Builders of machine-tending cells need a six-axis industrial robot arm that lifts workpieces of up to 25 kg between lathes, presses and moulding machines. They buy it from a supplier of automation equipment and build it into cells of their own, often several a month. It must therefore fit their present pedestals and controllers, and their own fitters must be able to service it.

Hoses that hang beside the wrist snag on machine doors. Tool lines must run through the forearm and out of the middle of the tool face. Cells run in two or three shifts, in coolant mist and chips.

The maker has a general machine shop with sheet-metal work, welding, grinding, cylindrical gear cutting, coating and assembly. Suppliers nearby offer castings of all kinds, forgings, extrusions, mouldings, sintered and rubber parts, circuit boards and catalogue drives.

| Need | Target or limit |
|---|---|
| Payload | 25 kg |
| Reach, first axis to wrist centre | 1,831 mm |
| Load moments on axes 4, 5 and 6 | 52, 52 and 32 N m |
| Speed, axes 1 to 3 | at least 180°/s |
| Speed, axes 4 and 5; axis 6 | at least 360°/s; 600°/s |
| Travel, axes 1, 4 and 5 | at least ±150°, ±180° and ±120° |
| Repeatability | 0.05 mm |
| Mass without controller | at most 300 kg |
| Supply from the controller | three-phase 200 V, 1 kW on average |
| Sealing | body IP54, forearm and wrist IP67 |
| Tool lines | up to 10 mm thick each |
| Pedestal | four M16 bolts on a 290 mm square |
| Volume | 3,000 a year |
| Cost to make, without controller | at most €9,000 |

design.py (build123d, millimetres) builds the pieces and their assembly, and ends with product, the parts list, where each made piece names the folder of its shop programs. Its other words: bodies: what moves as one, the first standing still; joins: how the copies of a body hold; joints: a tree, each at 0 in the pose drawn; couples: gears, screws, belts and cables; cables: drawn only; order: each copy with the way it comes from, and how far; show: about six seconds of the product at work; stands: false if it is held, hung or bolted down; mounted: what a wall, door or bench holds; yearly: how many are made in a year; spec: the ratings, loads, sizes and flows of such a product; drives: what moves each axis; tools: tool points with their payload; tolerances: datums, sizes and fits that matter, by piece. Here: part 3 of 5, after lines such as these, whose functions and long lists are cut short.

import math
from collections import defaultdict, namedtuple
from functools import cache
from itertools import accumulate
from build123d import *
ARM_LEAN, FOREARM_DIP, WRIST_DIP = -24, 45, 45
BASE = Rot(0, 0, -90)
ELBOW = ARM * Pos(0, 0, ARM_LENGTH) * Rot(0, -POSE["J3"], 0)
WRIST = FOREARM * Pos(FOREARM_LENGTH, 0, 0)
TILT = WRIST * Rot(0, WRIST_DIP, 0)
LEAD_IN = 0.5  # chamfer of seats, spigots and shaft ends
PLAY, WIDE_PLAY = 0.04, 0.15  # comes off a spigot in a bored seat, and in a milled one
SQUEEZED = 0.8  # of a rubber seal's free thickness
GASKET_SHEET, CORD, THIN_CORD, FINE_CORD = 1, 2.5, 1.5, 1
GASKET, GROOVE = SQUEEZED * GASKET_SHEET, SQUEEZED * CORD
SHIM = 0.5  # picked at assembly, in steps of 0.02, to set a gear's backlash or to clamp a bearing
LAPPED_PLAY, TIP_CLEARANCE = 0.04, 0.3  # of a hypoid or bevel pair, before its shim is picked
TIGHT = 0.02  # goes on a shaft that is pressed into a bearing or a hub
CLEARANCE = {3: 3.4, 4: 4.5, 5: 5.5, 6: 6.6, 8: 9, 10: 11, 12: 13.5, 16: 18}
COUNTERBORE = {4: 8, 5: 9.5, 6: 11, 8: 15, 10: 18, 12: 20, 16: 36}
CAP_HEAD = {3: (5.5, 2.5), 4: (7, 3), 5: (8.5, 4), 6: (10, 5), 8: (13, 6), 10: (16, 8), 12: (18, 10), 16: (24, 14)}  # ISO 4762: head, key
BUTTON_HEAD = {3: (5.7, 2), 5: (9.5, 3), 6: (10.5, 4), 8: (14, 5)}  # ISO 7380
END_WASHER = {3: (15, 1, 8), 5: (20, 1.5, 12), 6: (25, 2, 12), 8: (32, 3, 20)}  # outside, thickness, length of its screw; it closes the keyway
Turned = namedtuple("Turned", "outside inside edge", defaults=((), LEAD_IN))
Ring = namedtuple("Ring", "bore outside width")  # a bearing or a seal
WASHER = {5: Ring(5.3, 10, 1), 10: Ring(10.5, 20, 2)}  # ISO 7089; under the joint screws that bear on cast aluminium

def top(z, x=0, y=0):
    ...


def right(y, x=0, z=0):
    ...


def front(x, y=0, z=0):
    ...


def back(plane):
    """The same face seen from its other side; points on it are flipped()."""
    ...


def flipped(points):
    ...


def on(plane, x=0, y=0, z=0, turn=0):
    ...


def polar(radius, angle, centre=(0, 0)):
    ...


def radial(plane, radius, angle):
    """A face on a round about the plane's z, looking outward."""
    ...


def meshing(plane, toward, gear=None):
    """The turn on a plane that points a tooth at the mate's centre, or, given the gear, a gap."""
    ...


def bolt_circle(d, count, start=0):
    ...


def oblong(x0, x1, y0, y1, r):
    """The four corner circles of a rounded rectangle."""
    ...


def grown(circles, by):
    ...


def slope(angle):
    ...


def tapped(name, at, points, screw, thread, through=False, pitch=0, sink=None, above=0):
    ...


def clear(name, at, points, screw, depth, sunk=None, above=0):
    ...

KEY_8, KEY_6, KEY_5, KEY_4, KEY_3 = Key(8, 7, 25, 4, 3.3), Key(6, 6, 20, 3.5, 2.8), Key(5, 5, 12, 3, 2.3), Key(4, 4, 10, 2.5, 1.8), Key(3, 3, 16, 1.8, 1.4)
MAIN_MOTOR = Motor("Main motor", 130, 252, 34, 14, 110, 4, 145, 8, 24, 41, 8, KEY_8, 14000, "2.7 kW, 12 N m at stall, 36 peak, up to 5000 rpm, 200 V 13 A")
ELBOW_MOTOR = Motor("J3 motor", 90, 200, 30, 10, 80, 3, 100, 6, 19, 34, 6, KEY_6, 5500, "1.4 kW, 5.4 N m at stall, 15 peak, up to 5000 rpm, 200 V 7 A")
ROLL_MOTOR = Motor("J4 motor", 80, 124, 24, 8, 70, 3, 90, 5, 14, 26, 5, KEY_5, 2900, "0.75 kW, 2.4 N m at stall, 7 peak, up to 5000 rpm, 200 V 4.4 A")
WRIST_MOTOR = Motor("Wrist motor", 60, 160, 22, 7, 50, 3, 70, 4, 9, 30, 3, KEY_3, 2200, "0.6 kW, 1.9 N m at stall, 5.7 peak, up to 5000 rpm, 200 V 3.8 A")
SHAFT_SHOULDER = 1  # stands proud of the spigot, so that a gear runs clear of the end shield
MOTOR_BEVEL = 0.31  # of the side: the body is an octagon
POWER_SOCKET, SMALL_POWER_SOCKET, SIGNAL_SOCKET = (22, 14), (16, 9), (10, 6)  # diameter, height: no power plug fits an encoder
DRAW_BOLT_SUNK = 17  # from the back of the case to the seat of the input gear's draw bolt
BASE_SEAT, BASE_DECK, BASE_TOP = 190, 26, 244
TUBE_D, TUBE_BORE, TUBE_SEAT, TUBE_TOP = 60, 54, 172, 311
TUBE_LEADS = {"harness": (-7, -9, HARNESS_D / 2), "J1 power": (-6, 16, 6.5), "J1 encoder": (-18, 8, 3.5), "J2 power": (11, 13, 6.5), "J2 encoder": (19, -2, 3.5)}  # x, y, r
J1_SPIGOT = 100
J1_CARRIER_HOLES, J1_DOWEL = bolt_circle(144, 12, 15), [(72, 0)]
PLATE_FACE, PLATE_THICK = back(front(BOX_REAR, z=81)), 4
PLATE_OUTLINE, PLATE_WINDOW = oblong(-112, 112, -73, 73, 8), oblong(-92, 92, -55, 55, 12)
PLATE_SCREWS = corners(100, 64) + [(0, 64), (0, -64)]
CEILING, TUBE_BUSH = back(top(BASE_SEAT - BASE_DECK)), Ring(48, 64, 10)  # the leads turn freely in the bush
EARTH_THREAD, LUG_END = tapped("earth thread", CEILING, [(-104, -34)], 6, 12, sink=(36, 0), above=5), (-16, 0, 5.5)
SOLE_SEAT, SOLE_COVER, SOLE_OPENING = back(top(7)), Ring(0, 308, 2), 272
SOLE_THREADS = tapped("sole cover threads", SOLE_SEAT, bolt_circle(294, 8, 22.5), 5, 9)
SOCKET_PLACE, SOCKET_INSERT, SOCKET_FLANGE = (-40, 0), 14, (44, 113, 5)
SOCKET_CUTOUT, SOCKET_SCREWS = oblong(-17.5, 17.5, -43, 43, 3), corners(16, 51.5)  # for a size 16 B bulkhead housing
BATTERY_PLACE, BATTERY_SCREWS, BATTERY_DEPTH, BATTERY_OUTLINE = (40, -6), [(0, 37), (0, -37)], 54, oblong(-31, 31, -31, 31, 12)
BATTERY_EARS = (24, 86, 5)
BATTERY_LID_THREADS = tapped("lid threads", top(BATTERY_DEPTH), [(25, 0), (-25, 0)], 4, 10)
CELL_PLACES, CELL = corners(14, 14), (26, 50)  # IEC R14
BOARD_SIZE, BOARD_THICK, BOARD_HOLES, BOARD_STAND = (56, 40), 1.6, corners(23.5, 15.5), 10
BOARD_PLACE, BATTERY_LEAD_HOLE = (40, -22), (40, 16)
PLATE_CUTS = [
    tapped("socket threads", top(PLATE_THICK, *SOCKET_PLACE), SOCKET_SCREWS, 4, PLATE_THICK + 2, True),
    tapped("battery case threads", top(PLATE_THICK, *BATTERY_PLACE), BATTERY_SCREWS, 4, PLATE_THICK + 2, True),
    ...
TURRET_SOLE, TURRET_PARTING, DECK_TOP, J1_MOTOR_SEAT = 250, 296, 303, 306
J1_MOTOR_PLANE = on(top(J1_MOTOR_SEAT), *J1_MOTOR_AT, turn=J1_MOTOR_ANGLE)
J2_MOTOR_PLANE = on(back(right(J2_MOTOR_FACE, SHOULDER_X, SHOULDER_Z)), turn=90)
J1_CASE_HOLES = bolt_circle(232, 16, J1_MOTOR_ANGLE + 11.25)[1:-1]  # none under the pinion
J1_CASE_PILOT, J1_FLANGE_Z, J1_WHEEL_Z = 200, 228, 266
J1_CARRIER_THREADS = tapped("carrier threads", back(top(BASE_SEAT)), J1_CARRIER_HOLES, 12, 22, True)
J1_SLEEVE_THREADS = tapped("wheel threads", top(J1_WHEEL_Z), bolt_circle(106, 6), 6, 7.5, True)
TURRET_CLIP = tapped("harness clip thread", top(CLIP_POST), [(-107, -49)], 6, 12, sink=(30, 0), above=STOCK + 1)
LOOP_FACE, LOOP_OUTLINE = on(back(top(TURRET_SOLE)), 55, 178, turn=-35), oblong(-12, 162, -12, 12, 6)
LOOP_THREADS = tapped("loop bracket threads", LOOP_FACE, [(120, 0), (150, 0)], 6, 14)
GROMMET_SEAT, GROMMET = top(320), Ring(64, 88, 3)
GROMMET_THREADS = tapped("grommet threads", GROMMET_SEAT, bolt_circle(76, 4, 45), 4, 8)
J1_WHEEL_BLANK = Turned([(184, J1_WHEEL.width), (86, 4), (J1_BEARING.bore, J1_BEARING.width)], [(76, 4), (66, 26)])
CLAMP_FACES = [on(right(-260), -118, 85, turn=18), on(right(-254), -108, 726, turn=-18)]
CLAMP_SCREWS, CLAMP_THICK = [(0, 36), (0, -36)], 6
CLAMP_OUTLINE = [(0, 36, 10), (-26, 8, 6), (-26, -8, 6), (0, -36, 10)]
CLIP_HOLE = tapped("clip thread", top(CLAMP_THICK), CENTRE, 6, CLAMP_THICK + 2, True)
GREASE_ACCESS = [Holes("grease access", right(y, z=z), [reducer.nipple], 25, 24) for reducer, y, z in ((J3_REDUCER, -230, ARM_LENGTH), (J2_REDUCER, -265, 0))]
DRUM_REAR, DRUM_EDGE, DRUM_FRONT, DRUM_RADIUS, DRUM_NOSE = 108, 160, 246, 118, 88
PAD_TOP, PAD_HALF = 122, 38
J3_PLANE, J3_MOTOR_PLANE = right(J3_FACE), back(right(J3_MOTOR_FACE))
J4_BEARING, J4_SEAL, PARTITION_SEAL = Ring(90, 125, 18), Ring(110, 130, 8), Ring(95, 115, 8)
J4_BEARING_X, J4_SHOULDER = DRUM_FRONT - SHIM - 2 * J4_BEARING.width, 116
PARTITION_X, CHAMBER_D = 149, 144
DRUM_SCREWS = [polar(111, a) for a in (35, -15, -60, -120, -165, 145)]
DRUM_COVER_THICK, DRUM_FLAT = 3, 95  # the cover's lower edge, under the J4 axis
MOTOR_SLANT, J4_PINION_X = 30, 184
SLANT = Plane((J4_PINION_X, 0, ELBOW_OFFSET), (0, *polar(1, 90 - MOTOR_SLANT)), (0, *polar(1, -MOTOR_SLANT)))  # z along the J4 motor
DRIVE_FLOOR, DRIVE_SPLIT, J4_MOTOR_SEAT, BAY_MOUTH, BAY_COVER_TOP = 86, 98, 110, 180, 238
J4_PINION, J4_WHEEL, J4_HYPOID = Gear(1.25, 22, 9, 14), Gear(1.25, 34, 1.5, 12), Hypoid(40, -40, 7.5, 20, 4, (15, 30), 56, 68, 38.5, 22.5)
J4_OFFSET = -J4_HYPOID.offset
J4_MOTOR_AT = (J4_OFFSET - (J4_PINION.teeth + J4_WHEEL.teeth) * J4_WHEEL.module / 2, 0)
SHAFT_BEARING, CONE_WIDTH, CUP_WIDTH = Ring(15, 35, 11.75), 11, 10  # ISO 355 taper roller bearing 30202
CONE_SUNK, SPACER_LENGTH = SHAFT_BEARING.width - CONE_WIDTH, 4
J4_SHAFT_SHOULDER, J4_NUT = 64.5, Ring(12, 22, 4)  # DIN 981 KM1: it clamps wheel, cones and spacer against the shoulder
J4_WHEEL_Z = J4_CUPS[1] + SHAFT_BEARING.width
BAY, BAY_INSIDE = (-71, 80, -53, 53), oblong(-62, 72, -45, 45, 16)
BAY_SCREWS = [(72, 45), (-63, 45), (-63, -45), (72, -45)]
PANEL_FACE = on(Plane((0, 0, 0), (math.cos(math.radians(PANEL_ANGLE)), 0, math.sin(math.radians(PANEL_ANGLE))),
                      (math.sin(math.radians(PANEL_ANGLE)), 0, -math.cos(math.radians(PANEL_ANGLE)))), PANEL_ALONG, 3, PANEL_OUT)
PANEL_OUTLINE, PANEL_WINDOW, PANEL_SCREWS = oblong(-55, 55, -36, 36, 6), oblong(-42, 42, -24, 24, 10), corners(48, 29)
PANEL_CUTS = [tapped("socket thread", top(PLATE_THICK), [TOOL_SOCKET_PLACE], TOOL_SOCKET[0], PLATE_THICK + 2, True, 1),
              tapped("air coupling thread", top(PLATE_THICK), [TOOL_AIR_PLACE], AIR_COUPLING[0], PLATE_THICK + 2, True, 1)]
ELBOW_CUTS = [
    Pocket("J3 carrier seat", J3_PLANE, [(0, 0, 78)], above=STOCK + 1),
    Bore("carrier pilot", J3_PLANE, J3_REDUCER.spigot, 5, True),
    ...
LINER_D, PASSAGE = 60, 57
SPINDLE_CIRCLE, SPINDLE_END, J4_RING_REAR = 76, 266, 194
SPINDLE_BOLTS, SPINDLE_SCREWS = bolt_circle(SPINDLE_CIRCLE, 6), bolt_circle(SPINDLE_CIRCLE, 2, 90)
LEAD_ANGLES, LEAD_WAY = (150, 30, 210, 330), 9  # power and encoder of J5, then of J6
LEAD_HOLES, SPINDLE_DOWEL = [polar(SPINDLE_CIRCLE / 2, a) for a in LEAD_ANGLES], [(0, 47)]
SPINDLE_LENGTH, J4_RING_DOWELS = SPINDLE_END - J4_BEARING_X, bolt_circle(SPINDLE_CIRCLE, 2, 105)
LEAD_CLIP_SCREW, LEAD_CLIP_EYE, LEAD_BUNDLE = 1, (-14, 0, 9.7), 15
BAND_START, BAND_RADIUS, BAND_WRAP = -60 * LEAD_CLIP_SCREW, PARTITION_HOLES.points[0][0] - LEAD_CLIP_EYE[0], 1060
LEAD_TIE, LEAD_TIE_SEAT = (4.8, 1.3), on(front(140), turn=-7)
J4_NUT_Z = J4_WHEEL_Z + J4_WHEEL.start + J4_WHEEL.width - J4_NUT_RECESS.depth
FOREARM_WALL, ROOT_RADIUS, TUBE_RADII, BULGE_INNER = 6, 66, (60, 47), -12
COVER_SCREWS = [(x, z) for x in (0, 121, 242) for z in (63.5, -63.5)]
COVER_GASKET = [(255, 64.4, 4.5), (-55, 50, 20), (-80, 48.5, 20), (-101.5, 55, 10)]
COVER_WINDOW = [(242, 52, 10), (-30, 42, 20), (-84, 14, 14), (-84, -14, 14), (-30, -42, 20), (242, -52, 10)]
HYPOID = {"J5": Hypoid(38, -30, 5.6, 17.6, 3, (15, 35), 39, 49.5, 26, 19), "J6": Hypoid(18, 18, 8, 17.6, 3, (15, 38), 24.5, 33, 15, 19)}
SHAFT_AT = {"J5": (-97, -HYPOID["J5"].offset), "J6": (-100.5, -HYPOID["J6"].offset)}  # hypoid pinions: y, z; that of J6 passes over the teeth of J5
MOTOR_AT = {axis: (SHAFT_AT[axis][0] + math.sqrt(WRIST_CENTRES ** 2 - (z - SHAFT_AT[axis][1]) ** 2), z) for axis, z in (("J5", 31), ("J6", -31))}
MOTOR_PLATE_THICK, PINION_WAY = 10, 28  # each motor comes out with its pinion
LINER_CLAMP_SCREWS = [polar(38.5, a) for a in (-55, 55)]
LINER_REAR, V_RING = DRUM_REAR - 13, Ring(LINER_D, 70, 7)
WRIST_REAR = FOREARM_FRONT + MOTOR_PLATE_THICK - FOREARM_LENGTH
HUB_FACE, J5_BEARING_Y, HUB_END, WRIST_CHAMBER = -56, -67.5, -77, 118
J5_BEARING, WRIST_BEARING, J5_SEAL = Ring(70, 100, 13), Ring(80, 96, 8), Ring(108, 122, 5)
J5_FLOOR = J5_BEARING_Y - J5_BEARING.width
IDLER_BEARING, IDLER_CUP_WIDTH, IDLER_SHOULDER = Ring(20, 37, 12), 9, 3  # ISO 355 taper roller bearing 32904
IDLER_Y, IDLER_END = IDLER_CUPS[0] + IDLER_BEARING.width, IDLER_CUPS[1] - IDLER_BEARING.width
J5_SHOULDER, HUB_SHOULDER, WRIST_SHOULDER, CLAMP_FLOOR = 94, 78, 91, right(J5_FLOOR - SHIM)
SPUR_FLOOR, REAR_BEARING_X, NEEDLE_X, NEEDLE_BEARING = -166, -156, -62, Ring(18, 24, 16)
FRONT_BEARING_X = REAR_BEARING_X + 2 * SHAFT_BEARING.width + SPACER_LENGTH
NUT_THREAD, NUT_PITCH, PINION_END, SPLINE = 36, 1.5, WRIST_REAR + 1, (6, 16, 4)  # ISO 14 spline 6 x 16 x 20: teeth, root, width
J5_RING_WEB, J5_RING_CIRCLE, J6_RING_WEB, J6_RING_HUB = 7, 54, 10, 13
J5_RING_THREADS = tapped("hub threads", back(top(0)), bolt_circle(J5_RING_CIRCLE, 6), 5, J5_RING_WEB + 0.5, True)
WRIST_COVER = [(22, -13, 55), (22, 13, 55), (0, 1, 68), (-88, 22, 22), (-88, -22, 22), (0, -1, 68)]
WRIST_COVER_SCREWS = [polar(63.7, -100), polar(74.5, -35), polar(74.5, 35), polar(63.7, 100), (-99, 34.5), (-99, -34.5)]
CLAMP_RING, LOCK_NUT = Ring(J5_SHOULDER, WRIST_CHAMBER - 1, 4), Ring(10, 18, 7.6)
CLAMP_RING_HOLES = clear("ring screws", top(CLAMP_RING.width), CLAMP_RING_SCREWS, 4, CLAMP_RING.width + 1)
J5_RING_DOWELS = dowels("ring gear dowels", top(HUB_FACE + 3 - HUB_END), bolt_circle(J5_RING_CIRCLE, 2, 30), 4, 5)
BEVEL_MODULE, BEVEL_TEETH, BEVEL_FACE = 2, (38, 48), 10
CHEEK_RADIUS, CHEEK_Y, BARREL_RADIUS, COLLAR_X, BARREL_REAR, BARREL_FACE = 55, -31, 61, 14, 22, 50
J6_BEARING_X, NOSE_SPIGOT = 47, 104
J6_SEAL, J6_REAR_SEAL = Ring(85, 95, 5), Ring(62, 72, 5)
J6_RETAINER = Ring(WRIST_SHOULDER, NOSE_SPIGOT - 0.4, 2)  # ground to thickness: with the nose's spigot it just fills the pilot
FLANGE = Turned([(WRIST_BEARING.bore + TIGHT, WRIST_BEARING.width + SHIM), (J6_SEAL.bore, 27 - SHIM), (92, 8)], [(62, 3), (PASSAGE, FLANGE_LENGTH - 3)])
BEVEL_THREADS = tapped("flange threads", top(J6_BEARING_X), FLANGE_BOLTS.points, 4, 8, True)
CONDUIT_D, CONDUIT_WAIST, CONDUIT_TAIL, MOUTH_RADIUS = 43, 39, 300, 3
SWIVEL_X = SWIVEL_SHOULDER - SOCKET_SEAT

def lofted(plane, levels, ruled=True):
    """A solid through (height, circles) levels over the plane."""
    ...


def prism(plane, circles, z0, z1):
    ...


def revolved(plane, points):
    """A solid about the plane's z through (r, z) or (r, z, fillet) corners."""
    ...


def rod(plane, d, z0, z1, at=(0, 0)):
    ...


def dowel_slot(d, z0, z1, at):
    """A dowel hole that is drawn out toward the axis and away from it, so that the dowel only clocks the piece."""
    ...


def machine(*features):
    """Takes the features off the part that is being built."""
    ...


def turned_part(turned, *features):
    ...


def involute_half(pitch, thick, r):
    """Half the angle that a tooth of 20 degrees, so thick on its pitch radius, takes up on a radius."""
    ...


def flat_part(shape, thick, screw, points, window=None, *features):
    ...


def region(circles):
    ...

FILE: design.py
def drum_outline():
    with BuildSketch() as sketch:
        Circle(DRUM_RADIUS)
        RectangleRounded(2 * PAD_HALF - 8, PAD_TOP, 3, align=(Align.CENTER, Align.MAX))
        with Locations((0, DRUM_FLAT)):
            Rectangle(2 * DRUM_RADIUS, DRUM_RADIUS, align=(Align.CENTER, Align.MIN), mode=Mode.SUBTRACT)
    return sketch.sketch


def make_connector_plate():
    return flat_part(region(PLATE_OUTLINE), PLATE_THICK, 6, PLATE_SCREWS, Pos(*SOCKET_PLACE) * region(SOCKET_CUTOUT), *PLATE_CUTS)


def make_connector_plate_gasket():
    return flat_part(region(PLATE_OUTLINE), GASKET_SHEET, 6, PLATE_SCREWS, region(PLATE_WINDOW))


def make_sole_cover():
    return flat_part(region([(0, 0, SOLE_COVER.outside / 2)]), SOLE_COVER.width, 5, SOLE_THREADS.points)


def make_harness_grommet():
    """Turns with the turret: it closes the cable tube and holds the leads clear of its rim."""
    with BuildSketch() as disc:  # a knife slit runs from each lead's hole to the rim; the slits are left out
        Circle(GROMMET.outside / 2)
        for x, y, r in TUBE_LEADS.values():
            with Locations((x, y)):
                Circle(r, mode=Mode.SUBTRACT)
    return flat_part(disc.sketch, GROMMET.width, 4, GROMMET_THREADS.points)


def make_grommet_ring():
    return flat_part(region([(0, 0, GROMMET.outside / 2)]), PLATE_THICK, 4, GROMMET_THREADS.points, region([(0, 0, GROMMET.bore / 2)]))


def make_socket_gasket():
    with BuildSketch() as flange:
        RectangleRounded(*SOCKET_FLANGE)
    return flat_part(flange.sketch, GASKET_SHEET, 4, SOCKET_SCREWS, region(SOCKET_CUTOUT))


def make_case_gasket():
    with BuildSketch() as foot:
        add(region(BATTERY_OUTLINE))
        RectangleRounded(*BATTERY_EARS)
    return flat_part(foot.sketch, GASKET_SHEET, 4, BATTERY_SCREWS, region([(0, BATTERY_LEAD_HOLE[1] - BATTERY_PLACE[1], 4)]))


def make_sole_gasket():
    return flat_part(region([(0, 0, SOLE_COVER.outside / 2)]), GASKET_SHEET, 5, SOLE_THREADS.points, region([(0, 0, SOLE_OPENING / 2 - 8)]))


def make_drum_cover():
    return flat_part(drum_outline(), DRUM_COVER_THICK, 5, DRUM_SCREWS, region([(0, 0, LINER_D / 2 + 1)]))


def make_drum_gasket():
    """Lines the whole cover."""
    return flat_part(drum_outline(), GASKET_SHEET, 5, DRUM_SCREWS, region([(0, 0, LINER_D / 2 + 1)]))


def make_tool_panel():
    return flat_part(region(PANEL_OUTLINE), PLATE_THICK, 4, PANEL_SCREWS, None, *PANEL_CUTS)


def make_tool_panel_gasket():
    return flat_part(region(PANEL_OUTLINE), GASKET_SHEET, 4, PANEL_SCREWS, region(PANEL_WINDOW))


def make_j4_cover_gasket():
    return flat_part(region(oblong(*BAY, 10)), GASKET_SHEET, 4, BAY_SCREWS, region(BAY_INSIDE))


def make_forearm_gasket():
    window = [(x, math.copysign(min(abs(z), 57.5 - r), z), r) for x, z, r in COVER_WINDOW]
    return flat_part(region(COVER_GASKET + flipped(COVER_GASKET)), GASKET_SHEET, 4, COVER_SCREWS, region(window))


def make_wrist_gasket():
    return flat_part(region(WRIST_COVER), GASKET_SHEET, 4, WRIST_COVER_SCREWS, region([(0, 0, WRIST_CHAMBER / 2 - 0.5)]))


def make_harness_bracket():
    return flat_part(region(CLAMP_OUTLINE), CLAMP_THICK, 6, CLAMP_SCREWS, None, CLIP_HOLE)


def make_loop_bracket():
    return flat_part(region(LOOP_OUTLINE), CLAMP_THICK, 6, LOOP_THREADS.points, None, CLIP_HOLE)


def make_liner_clamp():
    with BuildSketch() as crescent:
        Circle(TUBE_RADII[1])
        Circle(PASSAGE / 2, mode=Mode.SUBTRACT)
        with Locations((BULGE_INNER + 4, 0)):
            Rectangle(60, 120, align=(Align.MAX, Align.CENTER), mode=Mode.SUBTRACT)
        fillet(crescent.vertices().filter_by_position(Axis.X, BULGE_INNER, 0), 3)
    with BuildPart() as clamp:  # its mouth is rounded, as the conduit slides over it
        add(flat_part(crescent.sketch, PLATE_THICK, 4, LINER_CLAMP_SCREWS))
        add(revolved(top(PLATE_THICK), [(0, -PLATE_THICK), (PASSAGE / 2, -PLATE_THICK), (PASSAGE / 2, 0, MOUTH_RADIUS), (PASSAGE, 0), (0, 1)]), mode=Mode.SUBTRACT)
    return clamp.part


def flat_ring(ring, *features):
    with BuildPart() as part:
        with BuildSketch():
            Circle(ring.outside / 2)
            Circle(ring.bore / 2, mode=Mode.SUBTRACT)
        extrude(amount=ring.width)
        machine(*features)
    return part.part


def make_j5_clamp_ring():
    return flat_ring(CLAMP_RING, CLAMP_RING_HOLES)


def make_j6_retainer():
    return flat_ring(J6_RETAINER)


def make_battery_board():
    with BuildPart() as board:
        with BuildSketch():
            RectangleRounded(*BOARD_SIZE, 3)
            with Locations(*BOARD_HOLES):
                Circle(1.6, mode=Mode.SUBTRACT)
        extrude(amount=BOARD_THICK)
    return board.part


# ================================================================ bought: servo motors. z = 0 on the flange, shaft toward -z, sockets on +x, but on the rear end of the wrist motor
def octagon(side):
    near, far = side / 2 - MOTOR_BEVEL * side - 0.8, side / 2 - 2
    return [(*polar(math.hypot(near, far), 90 * k + way * math.degrees(math.atan2(near, far))), 2) for k in range(4) for way in (-1, 1)]


def key_seat(key, shaft, z, turn=0):
    """Where a key lies in a shaft along z: x along the shaft, z out of it."""
    return radial(top(z), shaft / 2 - key.sunk, turn)


def motor_key_seat(motor):
    return key_seat(motor.key, motor.shaft, 3 + motor.key.length / 2 - motor.reach)


def motor_sockets(motor):
    """The faces of the power socket and of the encoder socket; x is the way that an angled plug's lead leaves."""
    if motor is WRIST_MOTOR:
        return top(motor.length, -9), top(motor.length, 12)
    body, aside = motor.length - motor.cap, 8 * (motor is ROLL_MOTOR)
    return (Plane((motor.side / 2, -aside, body - 22), (0, 0, -1), (1, 0, 0)),
            Plane((0.44 * motor.side, aside, body + 0.35 * motor.cap), (0, 0, -1), (1, 0, 0)))


def make_motor_housing(motor):
    body = motor.length - motor.cap
    with BuildPart() as housing:
        with BuildSketch():
            RectangleRounded(motor.side, motor.side, 0.12 * motor.side)
            with Locations(*bolt_circle(motor.circle, 4, 45)):
                Circle(CLEARANCE[motor.screw] / 2, mode=Mode.SUBTRACT)
        extrude(amount=motor.flange)
        add(prism(Plane.XY, octagon(motor.side), motor.flange, body))
        add(rod(Plane.XY, motor.pilot - (WIDE_PLAY if motor is MAIN_MOTOR else PLAY), -motor.spigot, 0))
        chamfer(housing.faces().sort_by(Axis.Z)[0].edges(), LEAD_IN)
        if motor is not WRIST_MOTOR:
            d, high = SMALL_POWER_SOCKET if motor is ROLL_MOTOR else POWER_SOCKET
            add(rod(motor_sockets(motor)[0], d, -1, high))
        add([rod(Plane.XY, 0.84 * motor.side, motor.flange, body - 6), rod(Plane.XY, motor.shaft + 6.1, -motor.spigot, body)], mode=Mode.SUBTRACT)
    return housing.part


def make_motor_stator(motor):
    z0, z1, bore, outside = motor.flange, 0.6 * motor.length, 0.25 * motor.side, 0.42 * motor.side
    head = 0.1 * motor.side  # the end windings
    return revolved(Plane.XY, [(bore + 3, z0), (outside, z0), (outside, z1), (bore + 3, z1), (bore + 3, z1 - head), (bore, z1 - head), (bore, z0 + head), (bore + 3, z0 + head)])


def make_motor_brake(motor):
    z0, z1, bore, outside = 0.6 * motor.length + 3, motor.length - motor.cap - 6, motor.shaft / 2 + 3.3, 0.42 * motor.side
    return revolved(Plane.XY, [(bore, z0), (outside - 4, z0), (outside - 4, z0 + 6), (outside, z0 + 6), (outside, z1), (bore, z1)])


def make_motor_encoder(motor):
    body, side = motor.length - motor.cap, 0.88 * motor.side
    with BuildPart() as cap:
        add(lofted(Plane.XY, [(body, octagon(side)), (body + 0.7 * motor.cap, octagon(side)), (motor.length, octagon(0.84 * side))]))
        sockets = [rod(face, d, -1, high) for face, (d, high) in zip(motor_sockets(motor), (SMALL_POWER_SOCKET, SIGNAL_SOCKET))]
        add(sockets if motor is WRIST_MOTOR else sockets[1])
        add(rod(Plane.XY, 0.6 * motor.side, body, body + 0.6 * motor.cap), mode=Mode.SUBTRACT)
    return cap.part


def make_motor_rotor(motor):
    body, head = motor.length - motor.cap, 0.1 * motor.side
    with BuildPart() as rotor:
        add(rod(Plane.XY, motor.shaft, -motor.reach, 0))
        chamfer(rotor.faces().sort_by(Axis.Z)[0].edges(), LEAD_IN)
        add(rod(Plane.XY, motor.shaft + 6, -motor.spigot - SHAFT_SHOULDER, body + 5))
        add(rod(Plane.XY, 0.5 * motor.side - 1.2, motor.flange + head, 0.6 * motor.length - head))  # magnets
        add(rod(Plane.XY, 0.5 * motor.side, body + 5, body + 7))  # code disc
        add(rod(Plane.XY, motor.tap, -motor.reach, 2.5 * motor.tap + 1 - motor.reach), mode=Mode.SUBTRACT)
        add(motor_key_seat(motor).location * make_key(motor.key), mode=Mode.SUBTRACT)
    return rotor.part


def make_angled_plug(socket, outlet):
    d, high = socket
    with BuildPart() as plug:
        add(rod(Plane.XY, 1.45 * d, 0, outlet[2] + 0.55 * d))
        chamfer(plug.faces().sort_by(Axis.Z)[-1].edges(), 0.1 * d)
        add(rod(front(0, z=outlet[2]), 0.8 * d, 0, outlet[0]))
        add(rod(Plane.XY, d, 0, high), mode=Mode.SUBTRACT)
    return plug.part


def make_straight_plug(socket, outlet):
    r, high, end = socket[0] / 2, socket[1], outlet[2]
    return revolved(Plane.XY, [(r, 0), (r + 2.5, 0), (r + 2.5, 2 * high), (r, end), (0, end), (0, high), (r, high)])


# ================================================================ bought: reducers
def o_ring_groove(bore, z0):
    return revolved(Plane.XY, [(bore / 2 - 0.4, z0), (bore / 2 + CORD + 0.4, z0), (bore / 2 + CORD + 0.4, z0 + GROOVE), (bore / 2 - 0.4, z0 + GROOVE)])


def reducer_parting(reducer, gap):
    """The line between carrier and case, with the two rows of the output bearing as ridges."""
    wide, slim, step = reducer.carrier / 2 - 5 + gap, reducer.body / 2 - 15 + gap, reducer.gap + reducer.flange - 3 + gap
    end = reducer.length - 8
    return [(wide, reducer.gap), (wide, reducer.gap + 3), (wide + 3, reducer.gap + 6), (wide, reducer.gap + 9), (wide, step), (slim, step),
            (slim, end - 14), (slim + 5, end - 9), (slim, end - 4), (slim, end + gap), (0, end + gap)]


def nipple_thread(reducer):
    return tapped("grease inlet", top(reducer.length), [reducer.nipple], 6, 8, True)


def make_reducer_case(reducer):
    seat = reducer.gap + reducer.flange
    pilot = (reducer.pilot - WIDE_PLAY) / 2
    with BuildPart() as case:
        add(revolved(Plane.XY, [*reducer_parting(reducer, 0.1), (0, reducer.length), (reducer.body / 2 - 4, reducer.length), (reducer.body / 2, reducer.length - 4),
                                (reducer.body / 2, seat + 8), (pilot - 1, seat + 8), (pilot, seat + 7), (pilot, seat), (reducer.outside / 2, seat),
                                (reducer.outside / 2, reducer.gap + 1), (reducer.outside / 2 - 1, reducer.gap)]))
        add([rod(Plane.XY, CLEARANCE[reducer.case_screw], reducer.gap, seat, at) for at in reducer.case_holes], mode=Mode.SUBTRACT)
        machine(nipple_thread(reducer))
    return case.part


def carrier_threads(reducer):
    return tapped("carrier threads", back(top(0)), reducer.holes, reducer.screw, 2 * reducer.screw - 3, True)


def make_reducer_carrier(reducer):
    spigot, ways, room = (reducer.spigot - PLAY) / 2, reducer.hub + 20, 2 * round(math.hypot(*reducer.nipple) + 6)
    with BuildPart() as carrier:
        add(revolved(Plane.XY, [(0, -4), (spigot - 1, -4), (spigot, -3), (spigot, 0), (reducer.carrier / 2, 0), (reducer.carrier / 2, reducer.gap - 1),
                                (reducer.carrier / 2 - 5, reducer.gap - 1), *reducer_parting(reducer, 0)[1:]]))
        add([rod(Plane.XY, reducer.hub + 0.1, -4, 16.2), rod(Plane.XY, 0.5 * reducer.hub + 0.4, 0, reducer.length)], mode=Mode.SUBTRACT)
        add([o_ring_groove(reducer.spigot + 12, 0), dowel_slot(8, 0, 10, reducer.dowel[0])], mode=Mode.SUBTRACT)
        add([rod(Plane.XY, room, reducer.length - 11, reducer.length), rod(Plane.XY, ways + 10, -4, -2)], mode=Mode.SUBTRACT)  # grease rooms, and the ways between them
        add([rod(Plane.XY, 8, -4, reducer.length, at) for at in bolt_circle(ways, 3)], mode=Mode.SUBTRACT)
        machine(carrier_threads(reducer))
    return carrier.part


def make_reducer_input(reducer, motor):
    bore = motor.reach - reducer.neck
    with BuildPart() as gear:
        add([rod(Plane.XY, reducer.hub, -reducer.neck, 16), rod(Plane.XY, 0.5 * reducer.hub, 16, reducer.length - 9)])
        chamfer(gear.faces().sort_by(Axis.Z)[0].edges(), 1.5)
        add([rod(Plane.XY, motor.shaft, -reducer.neck, bore), rod(Plane.XY, CLEARANCE[motor.tap], bore, reducer.length),
             rod(top(reducer.length), COUNTERBORE[motor.tap], -DRAW_BOLT_SUNK, 0)], mode=Mode.SUBTRACT)
        with BuildSketch(top(-reducer.neck)):
            Rectangle(motor.shaft / 2 + motor.key.hub, motor.key.width, align=(Align.MIN, Align.CENTER))
        extrude(amount=motor.reach, mode=Mode.SUBTRACT)
    return gear.part


def j1_parting(gap):
    return [(88 + gap + out, z) for out, z in ((0, 200), (0, 206), (5, 211), (0, 216), (0, 242), (5, 247), (0, 252), (0, 258))]


def make_j1_reducer_case():
    pilot = (J1_CASE_PILOT - WIDE_PLAY) / 2
    with BuildPart() as case:
        add(revolved(Plane.XY, [*j1_parting(0.1), (pilot - 1, 258), (pilot, 257), (pilot, TURRET_SOLE), (125, TURRET_SOLE), (125, J1_FLANGE_Z), (104, J1_FLANGE_Z), (104, 200)]))
        add([o_ring_groove(J1_CASE_PILOT + 6, TURRET_SOLE - GROOVE), *[rod(Plane.XY, CLEARANCE[10], J1_FLANGE_Z, TURRET_SOLE, at) for at in J1_CASE_HOLES]], mode=Mode.SUBTRACT)
    return case.part


def make_j1_reducer_carrier():
    spigot, bore = (J1_SPIGOT - PLAY) / 2, TUBE_D / 2 + 1.5
    with BuildPart() as carrier:
        add(revolved(Plane.XY, [(bore, BASE_SEAT - 4), (spigot - 1, BASE_SEAT - 4), (spigot, BASE_SEAT - 3), (spigot, BASE_SEAT), (88, BASE_SEAT), *j1_parting(0)[1:],
                                (42.1, 258), (42.1, 226), (46.1, 222), (42.1, 218), (42.1, 215), (bore, 215)]))
        add([o_ring_groove(J1_SPIGOT + 12, BASE_SEAT), dowel_slot(8, BASE_SEAT, BASE_SEAT + 10, J1_DOWEL[0])], mode=Mode.SUBTRACT)
        machine(J1_CARRIER_THREADS)
    return carrier.part


def make_j1_reducer_input():
    spigot = (J1_WHEEL_BLANK.inside[0][0] - PLAY) / 2
    with BuildPart() as sleeve:  # the ridge is its ball bearing in the carrier
        add(revolved(Plane.XY, [(33, 216), (42, 216), (42, 218), (46, 222), (42, 226), (42, 259), (60, 259), (60, J1_WHEEL_Z), (spigot, J1_WHEEL_Z),
                                (spigot, J1_WHEEL_Z + 2.5), (spigot - 0.5, J1_WHEEL_Z + 3), (33, J1_WHEEL_Z + 3)]))
        machine(J1_SLEEVE_THREADS)
    return sleeve.part


# The shop generates no hypoid or bevel teeth, so these pairs are bought lapped and matched
def hypoid_flank(gear, side, drop, radius):
    """The point of a ring's flank, on a radius and a drop under the pinion's axis, that the pinion's thread touches as the two roll."""
    offset, rise = abs(gear.offset), gear.lead / 2 / math.pi
    rolling, lean = gear.teeth * rise, side * slope(gear.flanks[side > 0])
    low, high = -gear.depth, gear.depth
    while high - low > 1e-6:  # where, across the thread, its normal stands square to the sliding
        across = (low + high) / 2
        r, along = math.hypot(across, drop), math.sqrt(radius ** 2 - (offset + across) ** 2)
        miss = along * (rise * drop / r ** 2 - lean * across / r) + offset + across - rolling
        low, high = (across, high) if side * miss > 0 else (low, across)
    thread = rise * math.atan2(across, drop) + side * (gear.lead / 4 + LAPPED_PLAY / 2) + lean * ((gear.head - gear.depth) / 2 - r)
    x, y = polar(radius, math.degrees(math.atan2(offset + across, along) + (along - thread) / rolling))
    return Vector(x, math.copysign(1, gear.offset) * y, -drop)


def hypoid_gaps(gear, axis_z, clock):
    """The tooth gaps of a ring whose pinion lies at a height, its shank pointing to an angle."""
    root = gear.head / 2 + TIP_CLEARANCE
    tip = root - gear.depth - 0.1
    radii = [gear.toe - 0.3 + (gear.heel - gear.toe + 0.6) * k / 5 for k in range(6)]
    rails = [Edge.make_spline([hypoid_flank(gear, side, drop, radius) for radius in radii], parameters=radii)
             for side, drop in ((-1, tip), (-1, root), (1, root), (1, tip))]
    walls = [(rails[k - 1], rails[k]) for k in range(4)]
    ends = [(Edge.make_line(rails[0] @ t, rails[1] @ t), Edge.make_line(rails[3] @ t, rails[2] @ t)) for t in (0, 1)]
    gap = Solid(Shell([Face.make_surface_from_curves(*pair) for pair in walls + ends]))
    return [Pos(0, 0, axis_z) * Rot(0, 0, clock + 360 * k / gear.teeth) * gap for k in range(gear.teeth)]


def hypoid_grooves(gear):
    """The groove of a single-start pinion along z, turn by turn; z = 0 abreast of the ring's axis, x toward the ring."""
    crest, root = gear.head / 2 + 0.2, gear.head / 2 - gear.depth
    with BuildPart() as turn:
        with BuildLine():
            Helix(gear.lead, gear.lead, root, lefthand=gear.offset < 0)
        with BuildSketch(Plane.XZ):
            Polygon(*[(r, side * (gear.lead / 4 + (r - root - gear.depth / 2) * slope(gear.flanks[side < 0])))
                      for side, r in ((-1, root), (-1, crest), (1, crest), (1, root))], align=None)
        sweep(is_frenet=True)
    last = gear.tip + gear.face - gear.lead
    clock = Rot(0, 0, math.copysign(360, gear.offset) * (last / gear.lead - 0.5))
    return [Pos(0, 0, last - k * gear.lead) * clock * turn.part for k in range(math.ceil(gear.face / gear.lead + 0.5))]


def ring_tips(gear, axis_z):
    return axis_z - gear.head / 2 - TIP_CLEARANCE + gear.depth


def hypoid_pinion(gear, shaft, key, seat):
    """shaft: its (diameter, z at which it ends) steps, from the head back."""
    starts = [gear.tip, *(z for _, z in shaft)]
    grooves = hypoid_grooves(gear)
    with BuildPart() as pinion:
        add(Pos(0, 0, gear.tip) * turned_part(Turned([(d, z - start) for (d, z), start in zip(shaft, starts)], edge=0.3)))
        for groove in grooves:
            add(groove, mode=Mode.SUBTRACT)
        add(seat.location * make_key(key), mode=Mode.SUBTRACT)
    return pinion.part


def make_j4_ring_gear():
    """z = 0 on the spindle, z toward the rear."""
    gear, web, axis_z, sleeve = J4_HYPOID, J4_BEARING_X - J4_RING_REAR, J4_BEARING_X - J4_PINION_X, J4_BEARING_X - PARTITION_X + 8
    land, tips = PARTITION_SEAL.bore / 2, ring_tips(gear, axis_z)
    with BuildPart() as ring:
        add(revolved(Plane.XY, [(31, 0), (50, 0), (50, 7), (gear.heel, 7), (gear.heel, tips), (gear.toe, tips), (gear.toe, web - 1), (land, web - 1),
                                (land, sleeve - 2), (land - 0.8, sleeve), (45, sleeve), (45, web), (31, web)]))
        add(hypoid_gaps(gear, axis_z, MOTOR_SLANT), mode=Mode.SUBTRACT)
        rows = (CLEARANCE[8], SPINDLE_BOLTS), (LEAD_WAY, LEAD_HOLES), (CLEARANCE[5], SPINDLE_SCREWS), (4, J4_RING_DOWELS[:1])
        add([rod(Plane.XY, d, 0, web, at) for d, points in rows for at in points], mode=Mode.SUBTRACT)
        add(dowel_slot(4, 0, web, J4_RING_DOWELS[1]), mode=Mode.SUBTRACT)
    return ring.part


def make_j4_hypoid_pinion():
    shaft = [(J4_HYPOID.head, J4_SHAFT_SHOULDER), (SHAFT_BEARING.bore + TIGHT, J4_WHEEL_Z - 0.5), (J4_NUT.bore, J4_NUT_Z + J4_NUT.width)]
    return hypoid_pinion(J4_HYPOID, shaft, KEY_4, J4_KEY_SEAT)


def make_j5_ring_gear():
    """z = 0 on the hub's end; its spigot centres it in the bearing, whose inner ring its shoulder clamps. The outer idler bearing passes its bore."""
    gear, axis_z = HYPOID["J5"], HUB_END - SHAFT_AT["J5"][0]
    spigot, shoulder, tips = (J5_BEARING.bore - PLAY) / 2, HUB_END - J5_FLOOR + SHIM, ring_tips(gear, axis_z)
    bore, neck, rim = IDLER_BEARING.outside / 2 + 0.5, CLAMP_RING.bore / 2 - 1, shoulder + CLAMP_RING.width + 0.5
    with BuildPart() as ring:
        add(revolved(Plane.XY, [(bore, 0), (spigot - LEAD_IN, 0), (spigot, LEAD_IN), (spigot, shoulder), (HUB_SHOULDER / 2, shoulder), (neck, shoulder + 1), (neck, rim),
                                (gear.heel, rim), (gear.heel, tips), (gear.toe, tips), (gear.toe, J5_RING_WEB + 3), (gear.toe - 4, J5_RING_WEB), (bore, J5_RING_WEB)]))
        add(hypoid_gaps(gear, axis_z, 180 + WRIST_DIP), mode=Mode.SUBTRACT)
        hole, slot = J5_RING_DOWELS.points
        add([rod(Plane.XY, J5_RING_DOWELS.d, 0, 5.5, hole), dowel_slot(J5_RING_DOWELS.d, 0, 5.5, slot)], mode=Mode.SUBTRACT)
        machine(J5_RING_THREADS)
    return ring.part


def splined(play, z0, z1):
    teeth, root, width = SPLINE
    with BuildPart() as shaft:
        with BuildSketch(top(z0)):
            Circle((root - play) / 2)
            with PolarLocations(root / 2, teeth):
                Rectangle(root / 2, width - play)
            Circle((IDLER_BEARING.bore - play) / 2, mode=Mode.INTERSECT)
        extrude(amount=z1 - z0)
    return shaft.part


def make_j6_ring_gear():
    """z = 0 on the outer idler bearing's cone."""
    gear, axis_z, disc = HYPOID["J6"], IDLER_END - SHAFT_AT["J6"][0], IDLER_END - HUB_END + J5_RING_WEB + 0.5
    tips = ring_tips(gear, axis_z)
    with BuildPart() as ring:
        add(revolved(Plane.XY, [(0, SHIM), (13.5, SHIM), (13.5, disc), (gear.heel, disc), (gear.heel, tips), (gear.toe, tips),
                                (gear.toe, J6_RING_WEB), (13.5, J6_RING_WEB), (13.5, J6_RING_HUB), (0, J6_RING_HUB)]))
        add(hypoid_gaps(gear, axis_z, 180 + WRIST_DIP), mode=Mode.SUBTRACT)
        add(splined(TIGHT, 0, J6_RING_HUB), mode=Mode.SUBTRACT)
    return ring.part


def make_wrist_hypoid_pinion(axis):
    shaft = [(HYPOID[axis].head, -NEEDLE_X - 2), (NEEDLE_BEARING.bore, NEEDLE_BEARING.width - NEEDLE_X + 2), (20, CONE_SUNK - FRONT_BEARING_X),
             (SHAFT_BEARING.bore + TIGHT, -REAR_BEARING_X - 1.5), (LOCK_NUT.bore, -PINION_END)]
    return hypoid_pinion(HYPOID[axis], shaft, KEY_3, WRIST_KEY_SEATS[axis])


def bevel_wheel(teeth, mate, behind, phase):
    """A bevel gear with its apex at the origin; behind: the (r, z) corners of its body, from the heel round to the toe."""
    m, cone = BEVEL_MODULE, math.atan2(teeth, mate)
    radius, height = m * teeth / 2, m * mate / 2
    toe = 1 - BEVEL_FACE / math.hypot(radius, height)

    def heel(up):
        return radius + up * m * math.cos(cone), height - up * m * math.sin(cone)

    pitch = radius / math.cos(cone)  # the involutes lie on the back cone
    flank = [polar(r, involute_half(pitch, (math.pi * m - LAPPED_PLAY) / 2, r)) for r in (pitch + up * m for up in (-1.4, -1, -0.5, 0, 0.5, 0.95))]
    rise, fall = ([Vector(heel((x - pitch) / m)[0], way * y, heel((x - pitch) / m)[1]) for x, y in flank[::way]] for way in (1, -1))
    ends = [([p * k for p in rise], [p * k for p in fall]) for k in (0.998, toe + 0.002)]
    tooth = Solid.make_loft([Wire([Edge.make_spline(a), Edge.make_line(a[-1], b[0]), Edge.make_spline(b), Edge.make_line(b[-1], a[0])]) for a, b in ends], True)
    with BuildPart() as wheel:
        add(revolved(Plane.XY, [tuple(v * toe for v in heel(-1.9)), tuple(v * toe for v in heel(-1.25)), heel(-1.25), heel(-1.9), *behind]))
        add([Rot(0, 0, 360 * (k + phase) / teeth) * tooth for k in range(teeth)])
    return wheel.part


def make_bevel_pinion():
    bore, end = (IDLER_BEARING.bore + TIGHT) / 2, J6_RING_HUB - IDLER_END - 0.5
    with BuildPart() as pinion:
        add(bevel_wheel(*BEVEL_TEETH, [(32, 52), (12.5, 52), (12.5, -IDLER_Y - SHIM), (bore, -IDLER_Y - SHIM), (bore, -IDLER_END - LEAD_IN),
                                       (bore - LEAD_IN, -IDLER_END), (0, -IDLER_END), (0, 43), (27, 43)], 0.5))
        add(splined(0, -IDLER_END, end))
        add(rod(Plane.XY, 6, end - 16, end), mode=Mode.SUBTRACT)
    return pinion.part


def make_bevel_wheel():
    bore, sleeve, spigot = PASSAGE / 2, J6_REAR_SEAL.bore / 2, (FLANGE.inside[0][0] - PLAY) / 2
    with BuildPart() as wheel:
        add(bevel_wheel(*BEVEL_TEETH[::-1], [(42.5, 44), (42.5, J6_BEARING_X), (spigot, J6_BEARING_X), (spigot, 49), (spigot - 0.5, 49.5), (bore, 49.5),
                                             (bore, BARREL_REAR + 0.5), (sleeve - 0.6, BARREL_REAR + 0.5), (sleeve, BARREL_REAR + 2), (sleeve, 35)], 0))
        machine(BEVEL_THREADS)
    return wheel.part


# Each pinion's x points to its ring, its z along its shank, and its key to its motor.
J4_SHAFT, WRIST_SHAFTS = on(SLANT, J4_OFFSET, turn=90), {axis: back(front(0, *at)) for axis, at in SHAFT_AT.items()}

J4_KEY_TURN, KEY_TURNS = meshing(J4_SHAFT, SLANT.origin), {axis: meshing(shaft, (0, *MOTOR_AT[axis])) for axis, shaft in WRIST_SHAFTS.items()}
J4_KEY_SEAT = key_seat(KEY_4, J4_NUT.bore, J4_WHEEL_Z + 5.2, J4_KEY_TURN)
WRIST_KEY_SEATS = {axis: key_seat(KEY_3, LOCK_NUT.bore, 14 - REAR_BEARING_X, turn) for axis, turn in KEY_TURNS.items()}


# ================================================================ bought: standard parts
def race(ring, gap, crossed):
    """The line between a bearing's rings; the row of balls or crossed rollers is a ridge on the inner one."""
    pitch, middle = (ring.bore + ring.outside) / 4, ring.width / 2
    ball = 0.3 * min(ring.width, (ring.outside - ring.bore) / 2) + gap
    land = pitch + (0.1 if gap else -0.1) * (ring.outside - ring.bore) / 2
    ridge = [polar(ball, a, (pitch, middle)) for a in ((0,) if crossed else (-45, -15, 15, 45))]
    return [(land, 0), (land, middle - ball), *ridge, (land, middle + ball), (land, ring.width)]


def make_outer_ring(ring, crossed=False):
    r, w, c = ring.outside / 2, ring.width, LEAD_IN
    return revolved(Plane.XY, [*race(ring, 0.1, crossed), (r - c, w), (r, w - c), (r, c), (r - c, 0)])


def make_inner_ring(ring, crossed=False):
    r, w, c = ring.bore / 2, ring.width, LEAD_IN
    return revolved(Plane.XY, [*race(ring, 0, crossed), (r + c, w), (r, w - c), (r, c), (r + c, 0)])


def raceway(z):
    """The radius of a taper bearing's outer raceway; z = 0 on the back of its cup."""
    return 13.6 + z * slope(13)


def make_taper_cup():
    r = SHAFT_BEARING.outside / 2
    return revolved(Plane.XY, [(raceway(0), 0), (r - LEAD_IN, 0), (r, LEAD_IN), (r, CUP_WIDTH), (raceway(CUP_WIDTH), CUP_WIDTH)])


def make_taper_cone():
    r, w = SHAFT_BEARING.bore / 2, SHAFT_BEARING.width  # its rollers are one ridge
    return revolved(Plane.XY, [(r, CONE_SUNK), (10.2, CONE_SUNK), (10.2, 2.6), (raceway(1.8) - 0.05, 1.8), (raceway(9) - 0.05, 9), (12.4, 9.8), (12.4, w), (r + LEAD_IN, w), (r, w - LEAD_IN)])


def idler_raceway(z):
    return 14.8 + z * slope(12)


def make_idler_cup():
    r, w = IDLER_BEARING.outside / 2, IDLER_CUP_WIDTH
    return revolved(Plane.XY, [(idler_raceway(0), 0), (r - LEAD_IN, 0), (r, LEAD_IN), (r, w), (idler_raceway(w), w)])


def make_idler_cone():
    r, w = IDLER_BEARING.bore / 2, IDLER_BEARING.width  # its rollers are one ridge
    return revolved(Plane.XY, [(r, 0), (12, 0), (12, 1.8), (idler_raceway(1) - 0.05, 1), (idler_raceway(8.5) - 0.05, 8.5), (14, 9.2), (14, w), (r + LEAD_IN, w), (r, w - LEAD_IN)])


def make_needle_cup():
    bore, outside, width = NEEDLE_BEARING
    with BuildPart() as cup:
        Cylinder(outside / 2 + TIGHT, width)  # a drawn cup is oversize until it is pressed in
        fillet(cup.edges().filter_by(GeomType.CIRCLE), 0.8)
        Cylinder(outside / 2 - 1, width - 2, mode=Mode.SUBTRACT)
        Cylinder(bore / 2 + 0.4, width, mode=Mode.SUBTRACT)  # the lips keep the cage in
    return Pos(0, 0, width / 2) * cup.part


def make_needles():
    middle, width = NEEDLE_BEARING.bore / 2 + 1, NEEDLE_BEARING.width
    with BuildPart() as needles:
        Cylinder(middle + 0.5, width - 2.2)  # the cage
        Cylinder(middle - 0.4, width, mode=Mode.SUBTRACT)
        with PolarLocations(middle, 24):
            Cylinder(0.99, width - 3.4)
    return Pos(0, 0, width / 2) * needles.part


def make_v_ring():
    """Its lip presses on a face at z = 0; its body is stretched on the shaft."""
    r, rim, w, lip = V_RING.bore / 2 - 0.75, V_RING.outside / 2, V_RING.width, -0.4
    return revolved(Plane.XY, [(r, w), (r, 2), (rim - 1, lip), (rim, lip), (rim, 0.8), (r + 2.5, 2.8), (rim, 2.8), (rim - 1, w)])


def make_lead_seal(d):
    return turned_part(Turned([(d + (LEAD_WAY - d) / SQUEEZED, 12)], [(d, 12)], 0.3))


def make_grease_nipple():
    with BuildPart() as nipple:
        add(revolved(Plane.XY, [*shank(6, 5.5), (3, 3), (2.45, 4.4), (2.45, 5.8), (3.25, 6.8), (3.25, 7.9), (1.6, 10.5), (1, 10.5), (1, 10), (0, 10)]))
        add(Rot(0, 0, 30) * hexagon(7, 0, 3))
        with Locations((0, 0, 9.6)):
            Sphere(0.9)  # the ball that closes it
        add(rod(Plane.XY, 2.5, -5.5, 3), mode=Mode.SUBTRACT)
    return nipple.part


def make_seal(ring):
    # Its air side lies on z = 0. Case and lip are drawn as fitted, without their oversize
    r, room, w = ring.bore / 2, (ring.outside - ring.bore) / 2, ring.width
    case = [(0.93, 0), (1, 0.1), (1, 0.9), (0.93, 1), (0.76, 1), (0.72, 0.28)]
    lip = [(0.3, 0.28), (0.25, 0.42), (0.4, 0.6), (0.36, 0.88), (0.23, 0.95), (0, 0.72), (0.2, 0.28), (0.22, 0)]
    return revolved(Plane.XY, [(r + a * room, b * w) for a, b in case] + [(r + a * min(w, room), b * w) for a, b in lip])


def make_o_ring(bore, cord):
    with BuildPart() as ring:
        Torus((bore + cord) / 2, cord / 2)
    return ring.part


def hexagon(flats, z0, z1):
    with BuildPart() as bar:
        with BuildSketch(top(z0)):
            RegularPolygon(flats / 2, 6, major_radius=False)
        extrude(amount=z1 - z0)
    return bar.part


def shank(d, length):
    return [(0, -length), (0.4 * d, -length), (d / 2, 0.1 * d - length), (d / 2, 0)]


def make_screw(d, length):
    head, key = CAP_HEAD[d]
    with BuildPart() as screw:
        add(revolved(Plane.XY, [*shank(d, length), (head / 2, 0), (head / 2, 0.9 * d), (head / 2 - 0.1 * d, d), (0, d)]))
        add(hexagon(key, 0.45 * d, d), mode=Mode.SUBTRACT)
    return screw.part


def make_button_screw(d, length):
    head, key = BUTTON_HEAD[d]
    with BuildPart() as screw:
        add(revolved(Plane.XY, [*shank(d, length), (head / 2, 0), (head / 2, 0.1 * d), (0.4 * head, 0.32 * d), (0.65 * key, 0.55 * d), (0, 0.55 * d)]))
        add(hexagon(key, 0.2 * d, d), mode=Mode.SUBTRACT)
    return screw.part


def make_end_washer(d):
    outside, thick = END_WASHER[d][:2]
    return revolved(Plane.XY, [(0.53 * d, 0), (outside / 2, 0), (outside / 2, thick), (0.53 * d, thick)])


def make_dowel(d, length):
    return turned_part(Turned([(d, length)]))


def make_key(key):
    with BuildPart() as part:
        with BuildSketch():
            SlotOverall(key.length, key.width)
        extrude(amount=key.height)
    return part.part


def make_socket_plug(d, length):
    """A headless screw with a hexagon socket."""
    with BuildPart() as plug:
        add(revolved(Plane.XY, [*shank(d, length), (0, 0)]))
        add(hexagon(d / 2, -d / 2, 0), mode=Mode.SUBTRACT)
    return plug.part


def make_lock_nut(ring):
    with BuildPart() as nut:
        add(flat_ring(ring))
        with PolarLocations(ring.outside / 2, 4):
            Box(4, 3, 2 * ring.width, mode=Mode.SUBTRACT)
    return nut.part


def make_fitting(thread, length, flats, body, high, bore):
    """A gland, round socket or air coupling that screws into a wall."""
    with BuildPart() as fitting:
        add(revolved(Plane.XY, [*shank(thread, length), (body / 2, 0.5), (body / 2, high - 3), (body / 2 - 2, high), (0, high)]))
        add(hexagon(flats, 0, 5))
        if bore:
            add(rod(Plane.XY, bore, -length, high), mode=Mode.SUBTRACT)
    return fitting.part


def make_eyebolt():
    with BuildPart() as bolt:
        add(revolved(Plane.XY, [*shank(10, 17), (12.5, 0), (12.5, 4), (8, 9), (0, 9)]))
        with Locations(right(0, z=22.6)):
            Torus(17.5, 5)
    return bolt.part


def make_blanking_plug():
    r = GREASE_ACCESS[0].d / 2 + 0.3
    return revolved(Plane.XY, [(0, 0), (r, 0), (r, -7), (r - 1, -8), (r - 2.5, -8), (r - 2.5, -2), (0, -2)])


def make_tube_bush():
    bore, seat, rim = TUBE_BUSH.bore / 2, TUBE_BORE / 2 + 0.04, TUBE_BUSH.outside / 2
    return revolved(Plane.XY, [(bore, -TUBE_BUSH.width, 1.5), (seat, -TUBE_BUSH.width, 0.5), (seat, 0), (rim, 0), (rim, 4), (bore, 4, 5)])


def make_shim(bore, outside):
    return flat_ring(Ring(bore, outside, SHIM))


def make_earth_lug():
    with BuildPart() as lug:
        add(prism(Plane.XY, [(0, 0, 6), (-10, 0, 2.5)], 0, 1))
        add([prism(Plane.XY, oblong(-12, -9, -2, 2, 0.5), 0, LUG_END[2]), rod(front(0, z=LUG_END[2]), 5.6, LUG_END[0], -8)])
        Cylinder(3.2, 4, mode=Mode.SUBTRACT)
    return lug.part


def make_clip(eye, d, width, screw):
    with BuildPart() as clip:
        with BuildSketch(right(0)):
            with Locations((eye[0], eye[2])):
                Circle(eye[2] - 0.2)
            Polygon((eye[0], 0), (screw + 2, 0), (screw + 2, 2), (eye[0], 2), align=None)
            with Locations((eye[0], eye[2])):
                Circle(d / 2, mode=Mode.SUBTRACT)
        extrude(amount=width / 2, both=True)
        Cylinder(CLEARANCE[screw] / 2, 6, mode=Mode.SUBTRACT)
    return clip.part


def make_lead_tie():
    """Drawn tight round the liner and the four leads that lie on it."""
    (width, thick), r, bow = LEAD_TIE, LINER_D / 2, 16
    leads = [(*polar(r + LINES[name][0] - bow, angle), bow) for angle, name in sorted(zip(LEAD_ANGLES, BAND))]
    loop = [leads[0], (0, 0, r), leads[1], leads[2], (0, 0, r), leads[3]]
    with BuildPart() as tie:
        add(prism(Plane.XY, grown(loop, thick), 0, width))
        add(prism(Plane.XY, loop, 0, width), mode=Mode.SUBTRACT)
        add(prism(Plane.XY, oblong(-4, 4, r + 0.3, r + 5.5, 1), -1.5, width + 1.5))
    return tie.part


def make_robot_socket():
    with BuildPart() as socket:
        with BuildSketch():
            RectangleRounded(*SOCKET_FLANGE)
            with Locations(*SOCKET_SCREWS):
                Circle(CLEARANCE[4] / 2, mode=Mode.SUBTRACT)
        extrude(amount=4)
        add([prism(Plane.XY, oblong(-21, 21, -46, 46, 5), 4, 28), prism(Plane.XY, grown(SOCKET_CUTOUT, -0.5), -SOCKET_INSERT, 0)])
        add([rod(front(0, y, 18), 6, -27, 27) for y in (-22, 22)])  # pegs for the hood's levers
        add(prism(Plane.XY, grown(SOCKET_CUTOUT, -0.5), 16, 28), mode=Mode.SUBTRACT)
    return socket.part


def make_battery_case():
    with BuildPart() as case:
        with BuildSketch():
            RectangleRounded(*BATTERY_EARS)
            with Locations(*BATTERY_SCREWS):
                Circle(CLEARANCE[4] / 2, mode=Mode.SUBTRACT)
        extrude(amount=4)
        add(prism(Plane.XY, BATTERY_OUTLINE, 0, BATTERY_DEPTH))
        add([rod(top(BATTERY_DEPTH), CELL[0] + 0.6, -CELL[1], 0, at) for at in CELL_PLACES], mode=Mode.SUBTRACT)
        machine(BATTERY_LID_THREADS)
    return case.part


def make_battery_lid():
    return flat_part(region(BATTERY_OUTLINE), 4, 4, BATTERY_LID_THREADS.points)


def make_cell():
    d, length = CELL
    return revolved(Plane.XY, [(0, 0), (d / 2, 0), (d / 2, length - 1.5), (3.5, length - 1.5), (3.5, length), (0, length)])


def make_standoff():
    with BuildPart() as standoff:
        add([hexagon(5.5, 0, BOARD_STAND), rod(Plane.XY, 3, 0.2 - PLATE_THICK, 0)])
        add(rod(Plane.XY, 3, BOARD_STAND - 7, BOARD_STAND), mode=Mode.SUBTRACT)
    return standoff.part


# ================================================================ where each copy sits, in the order of assembly
PLACES, BODIES, JOINS = defaultdict(list), defaultdict(list), []


def world(frame, plane):
    return Plane(frame * plane.location)


def coming(frame, plane, travel):
    """It comes in along the plane's z: from above it, or from below if the travel is negative."""
    return {"from": list(world(frame, plane).z_dir * math.copysign(1, travel)), "travel": abs(travel)}


def put(parts, frame, planes, travel, *pressed):
    """One step: a copy of each {piece: body} on each plane; pressed: the copies that the first piece fits tight."""
    planes, names = planes if isinstance(planes, list) else [planes], []
    for piece, body in parts.items():
        body, turn = body if isinstance(body, tuple) else (body, 0)
        for plane in planes:
            PLACES[piece].append(frame * on(plane, turn=turn).location)
            names.append(f"{piece}-{len(PLACES[piece])}")
            BODIES[body].append(names[-1])
    JOINS.extend([name, other, "press"] for name in names[:len(planes)] for other in pressed)
    return {"put": names, **coming(frame, planes[0], travel)}


def tied(step, core):
    """The step's piece is looped round the core and drawn tight."""
    JOINS.append([*step["put"], core, "tie"])
    return {"put": step["put"], "in_place": "tied"}


def round_corner(step, first, opening, second):
    """The step's piece comes in through an opening, and only its last move is along its own axis."""
    return {"put": step["put"], "path": [list(Vector(step["from"]) * first), list(opening.z_dir * second)]}


def built_aside(name, steps, frame, plane, travel, **more):
    return [{"group": name, "steps": steps}, {"put": [f"@{name}"], **coming(frame, plane, travel), **more}]


def seats(holes, lift=0):
    return [on(holes.at, *point, lift - (holes.sink[1] if holes.sink else 0)) for point in holes.points]


def screws(body, frame, holes, length, lift=0):
    """Cap screws in a row of holes; lift: the thickness that they clamp over tapped ones."""
    return put({f"Screw M{holes.screw}x{length}": body}, frame, seats(holes, lift), length + 8 + (holes.sink[1] if holes.sink else 0))


def washers_and_screws(body, frame, holes, length):
    return [put({f"Washer M{holes.screw}": body}, frame, seats(holes), 25), screws(body, frame, holes, length, WASHER[holes.screw].width)]


def pins(body, frame, holes, length, into, proud=None):
    return put({f"Dowel {holes.d}x{length}": body}, frame, seats(holes, -holes.depth if proud is None else proud - length), length + 5, into)


def o_ring(bore, cord, body, frame, face, travel):
    """An O-ring in its recess under a face."""
    return put({f"O-ring {bore}x{cord}": body}, frame, on(face, z=-SQUEEZED * cord / 2), travel)


def shim(bore, outside, body, frame, plane, travel):
    return put({f"Shim {bore}x{outside}": body}, frame, plane, travel)


def bearing(name, outer, inner, frame, plane, travel):
    return put({f"{name} outer ring": outer, f"{name} inner ring": inner}, frame, plane, travel)


def taper_bearing(axis, outer, frame, plane, travel):
    """The back of its cup lies on the plane; its cone is pressed on the axis's pinion."""
    return put({"Pinion bearing inner ring": f"{axis} shaft", "Pinion bearing outer ring": outer}, frame, plane, travel, f"{axis} hypoid pinion-1")


def idler_bearing(plane, travel):
    return put({"Idler bearing inner ring": "J6 idler", "Idler bearing outer ring": "wrist"}, TILT, plane, travel, "J6 bevel pinion-1")


def cut(features, name):
    return next(feature for feature in features if feature.name == name)


def motor_unit(motor, body, rotor, frame, plane, turn, travel=60):
    parts = {f"{motor.name} {part}": body for part in ("housing", "stator", "brake", "encoder")}
    return [put({**parts, f"{motor.name} rotor": (rotor, turn)}, frame, plane, travel),
            put({f"Key {motor.key.width}": rotor}, frame * on(plane, turn=turn).location, motor_key_seat(motor), 8)]


def end_screw(d, body, frame, plane):
    _, thick, length = END_WASHER[d]
    return [put({f"End washer M{d}": body}, frame, plane, 15), put({f"Button screw M{d}x{length}": body}, frame, on(plane, z=thick), length + 5)]


def motor_pinion(piece, blank, motor, rotor, frame, plane, turn):
    end = on(plane, z=-motor.spigot - SHAFT_SHOULDER - blank.inside[0][1], turn=turn)
    return [put({piece: rotor}, frame, end, -50), *end_screw(motor.tap, rotor, frame, back(end))]


def motor_screws(motor, body, frame, plane, length):
    return screws(body, frame, clear("motor screws", plane, bolt_circle(motor.circle, 4, 45), motor.screw, 0), length, motor.flange)


J1_MOTOR = on(J1_MOTOR_PLANE, turn=-90)
J3_MOTOR = on(J3_MOTOR_PLANE, turn=90)
J4_MOTOR = on(SLANT, *J4_MOTOR_AT, J4_MOTOR_SEAT, turn=180)
WRIST_MOTORS = {axis: back(front(WRIST_REAR - MOTOR_PLATE_THICK, *at)) for axis, at in MOTOR_AT.items()}
PLATE, PLATE_OUTSIDE = on(PLATE_FACE, z=GASKET), on(PLATE_FACE, z=GASKET + PLATE_THICK)
BOARD = on(back(on(PLATE, *BOARD_PLACE)), z=BOARD_STAND)
PANEL = on(PANEL_FACE, z=GASKET)
LUG_SEAT = on(seats(EARTH_THREAD)[0], turn=-90)
TURRET_CLIP_SEAT = on(seats(TURRET_CLIP)[0], turn=-80)
LOOP_CLIP_SEAT = on(LOOP_FACE, z=CLAMP_THICK, turn=-20)
ARM_CLIP_SEATS = [on(face, z=CLAMP_THICK) for face in CLAMP_FACES]
PARTITION_SEATS = seats(cut(ELBOW_CUTS, "partition threads"), 6)
LEAD_CLIP_SEAT = on(PARTITION_SEATS[LEAD_CLIP_SCREW], turn=180 - BAND_START)
SWIVEL = world(TILT, front(SWIVEL_X))
# For each axis: motor, its copy's number, body, frame, flange, and how its two plugs are turned.
MOTORS = {"J1": (MAIN_MOTOR, 1, "turret", BASE, J1_MOTOR, (200, -90)), "J2": (MAIN_MOTOR, 2, "turret", BASE, J2_MOTOR_PLANE, (30, -90)),
          "J3": (ELBOW_MOTOR, 1, "elbow", ELBOW, J3_MOTOR, (-90, -90)), "J4": (ROLL_MOTOR, 1, "elbow", ELBOW, J4_MOTOR, (0, 0)),
          "J5": (WRIST_MOTOR, 1, "forearm", WRIST, WRIST_MOTORS["J5"], (0, 0)), "J6": (WRIST_MOTOR, 2, "forearm", WRIST, WRIST_MOTORS["J6"], (0, 0))}
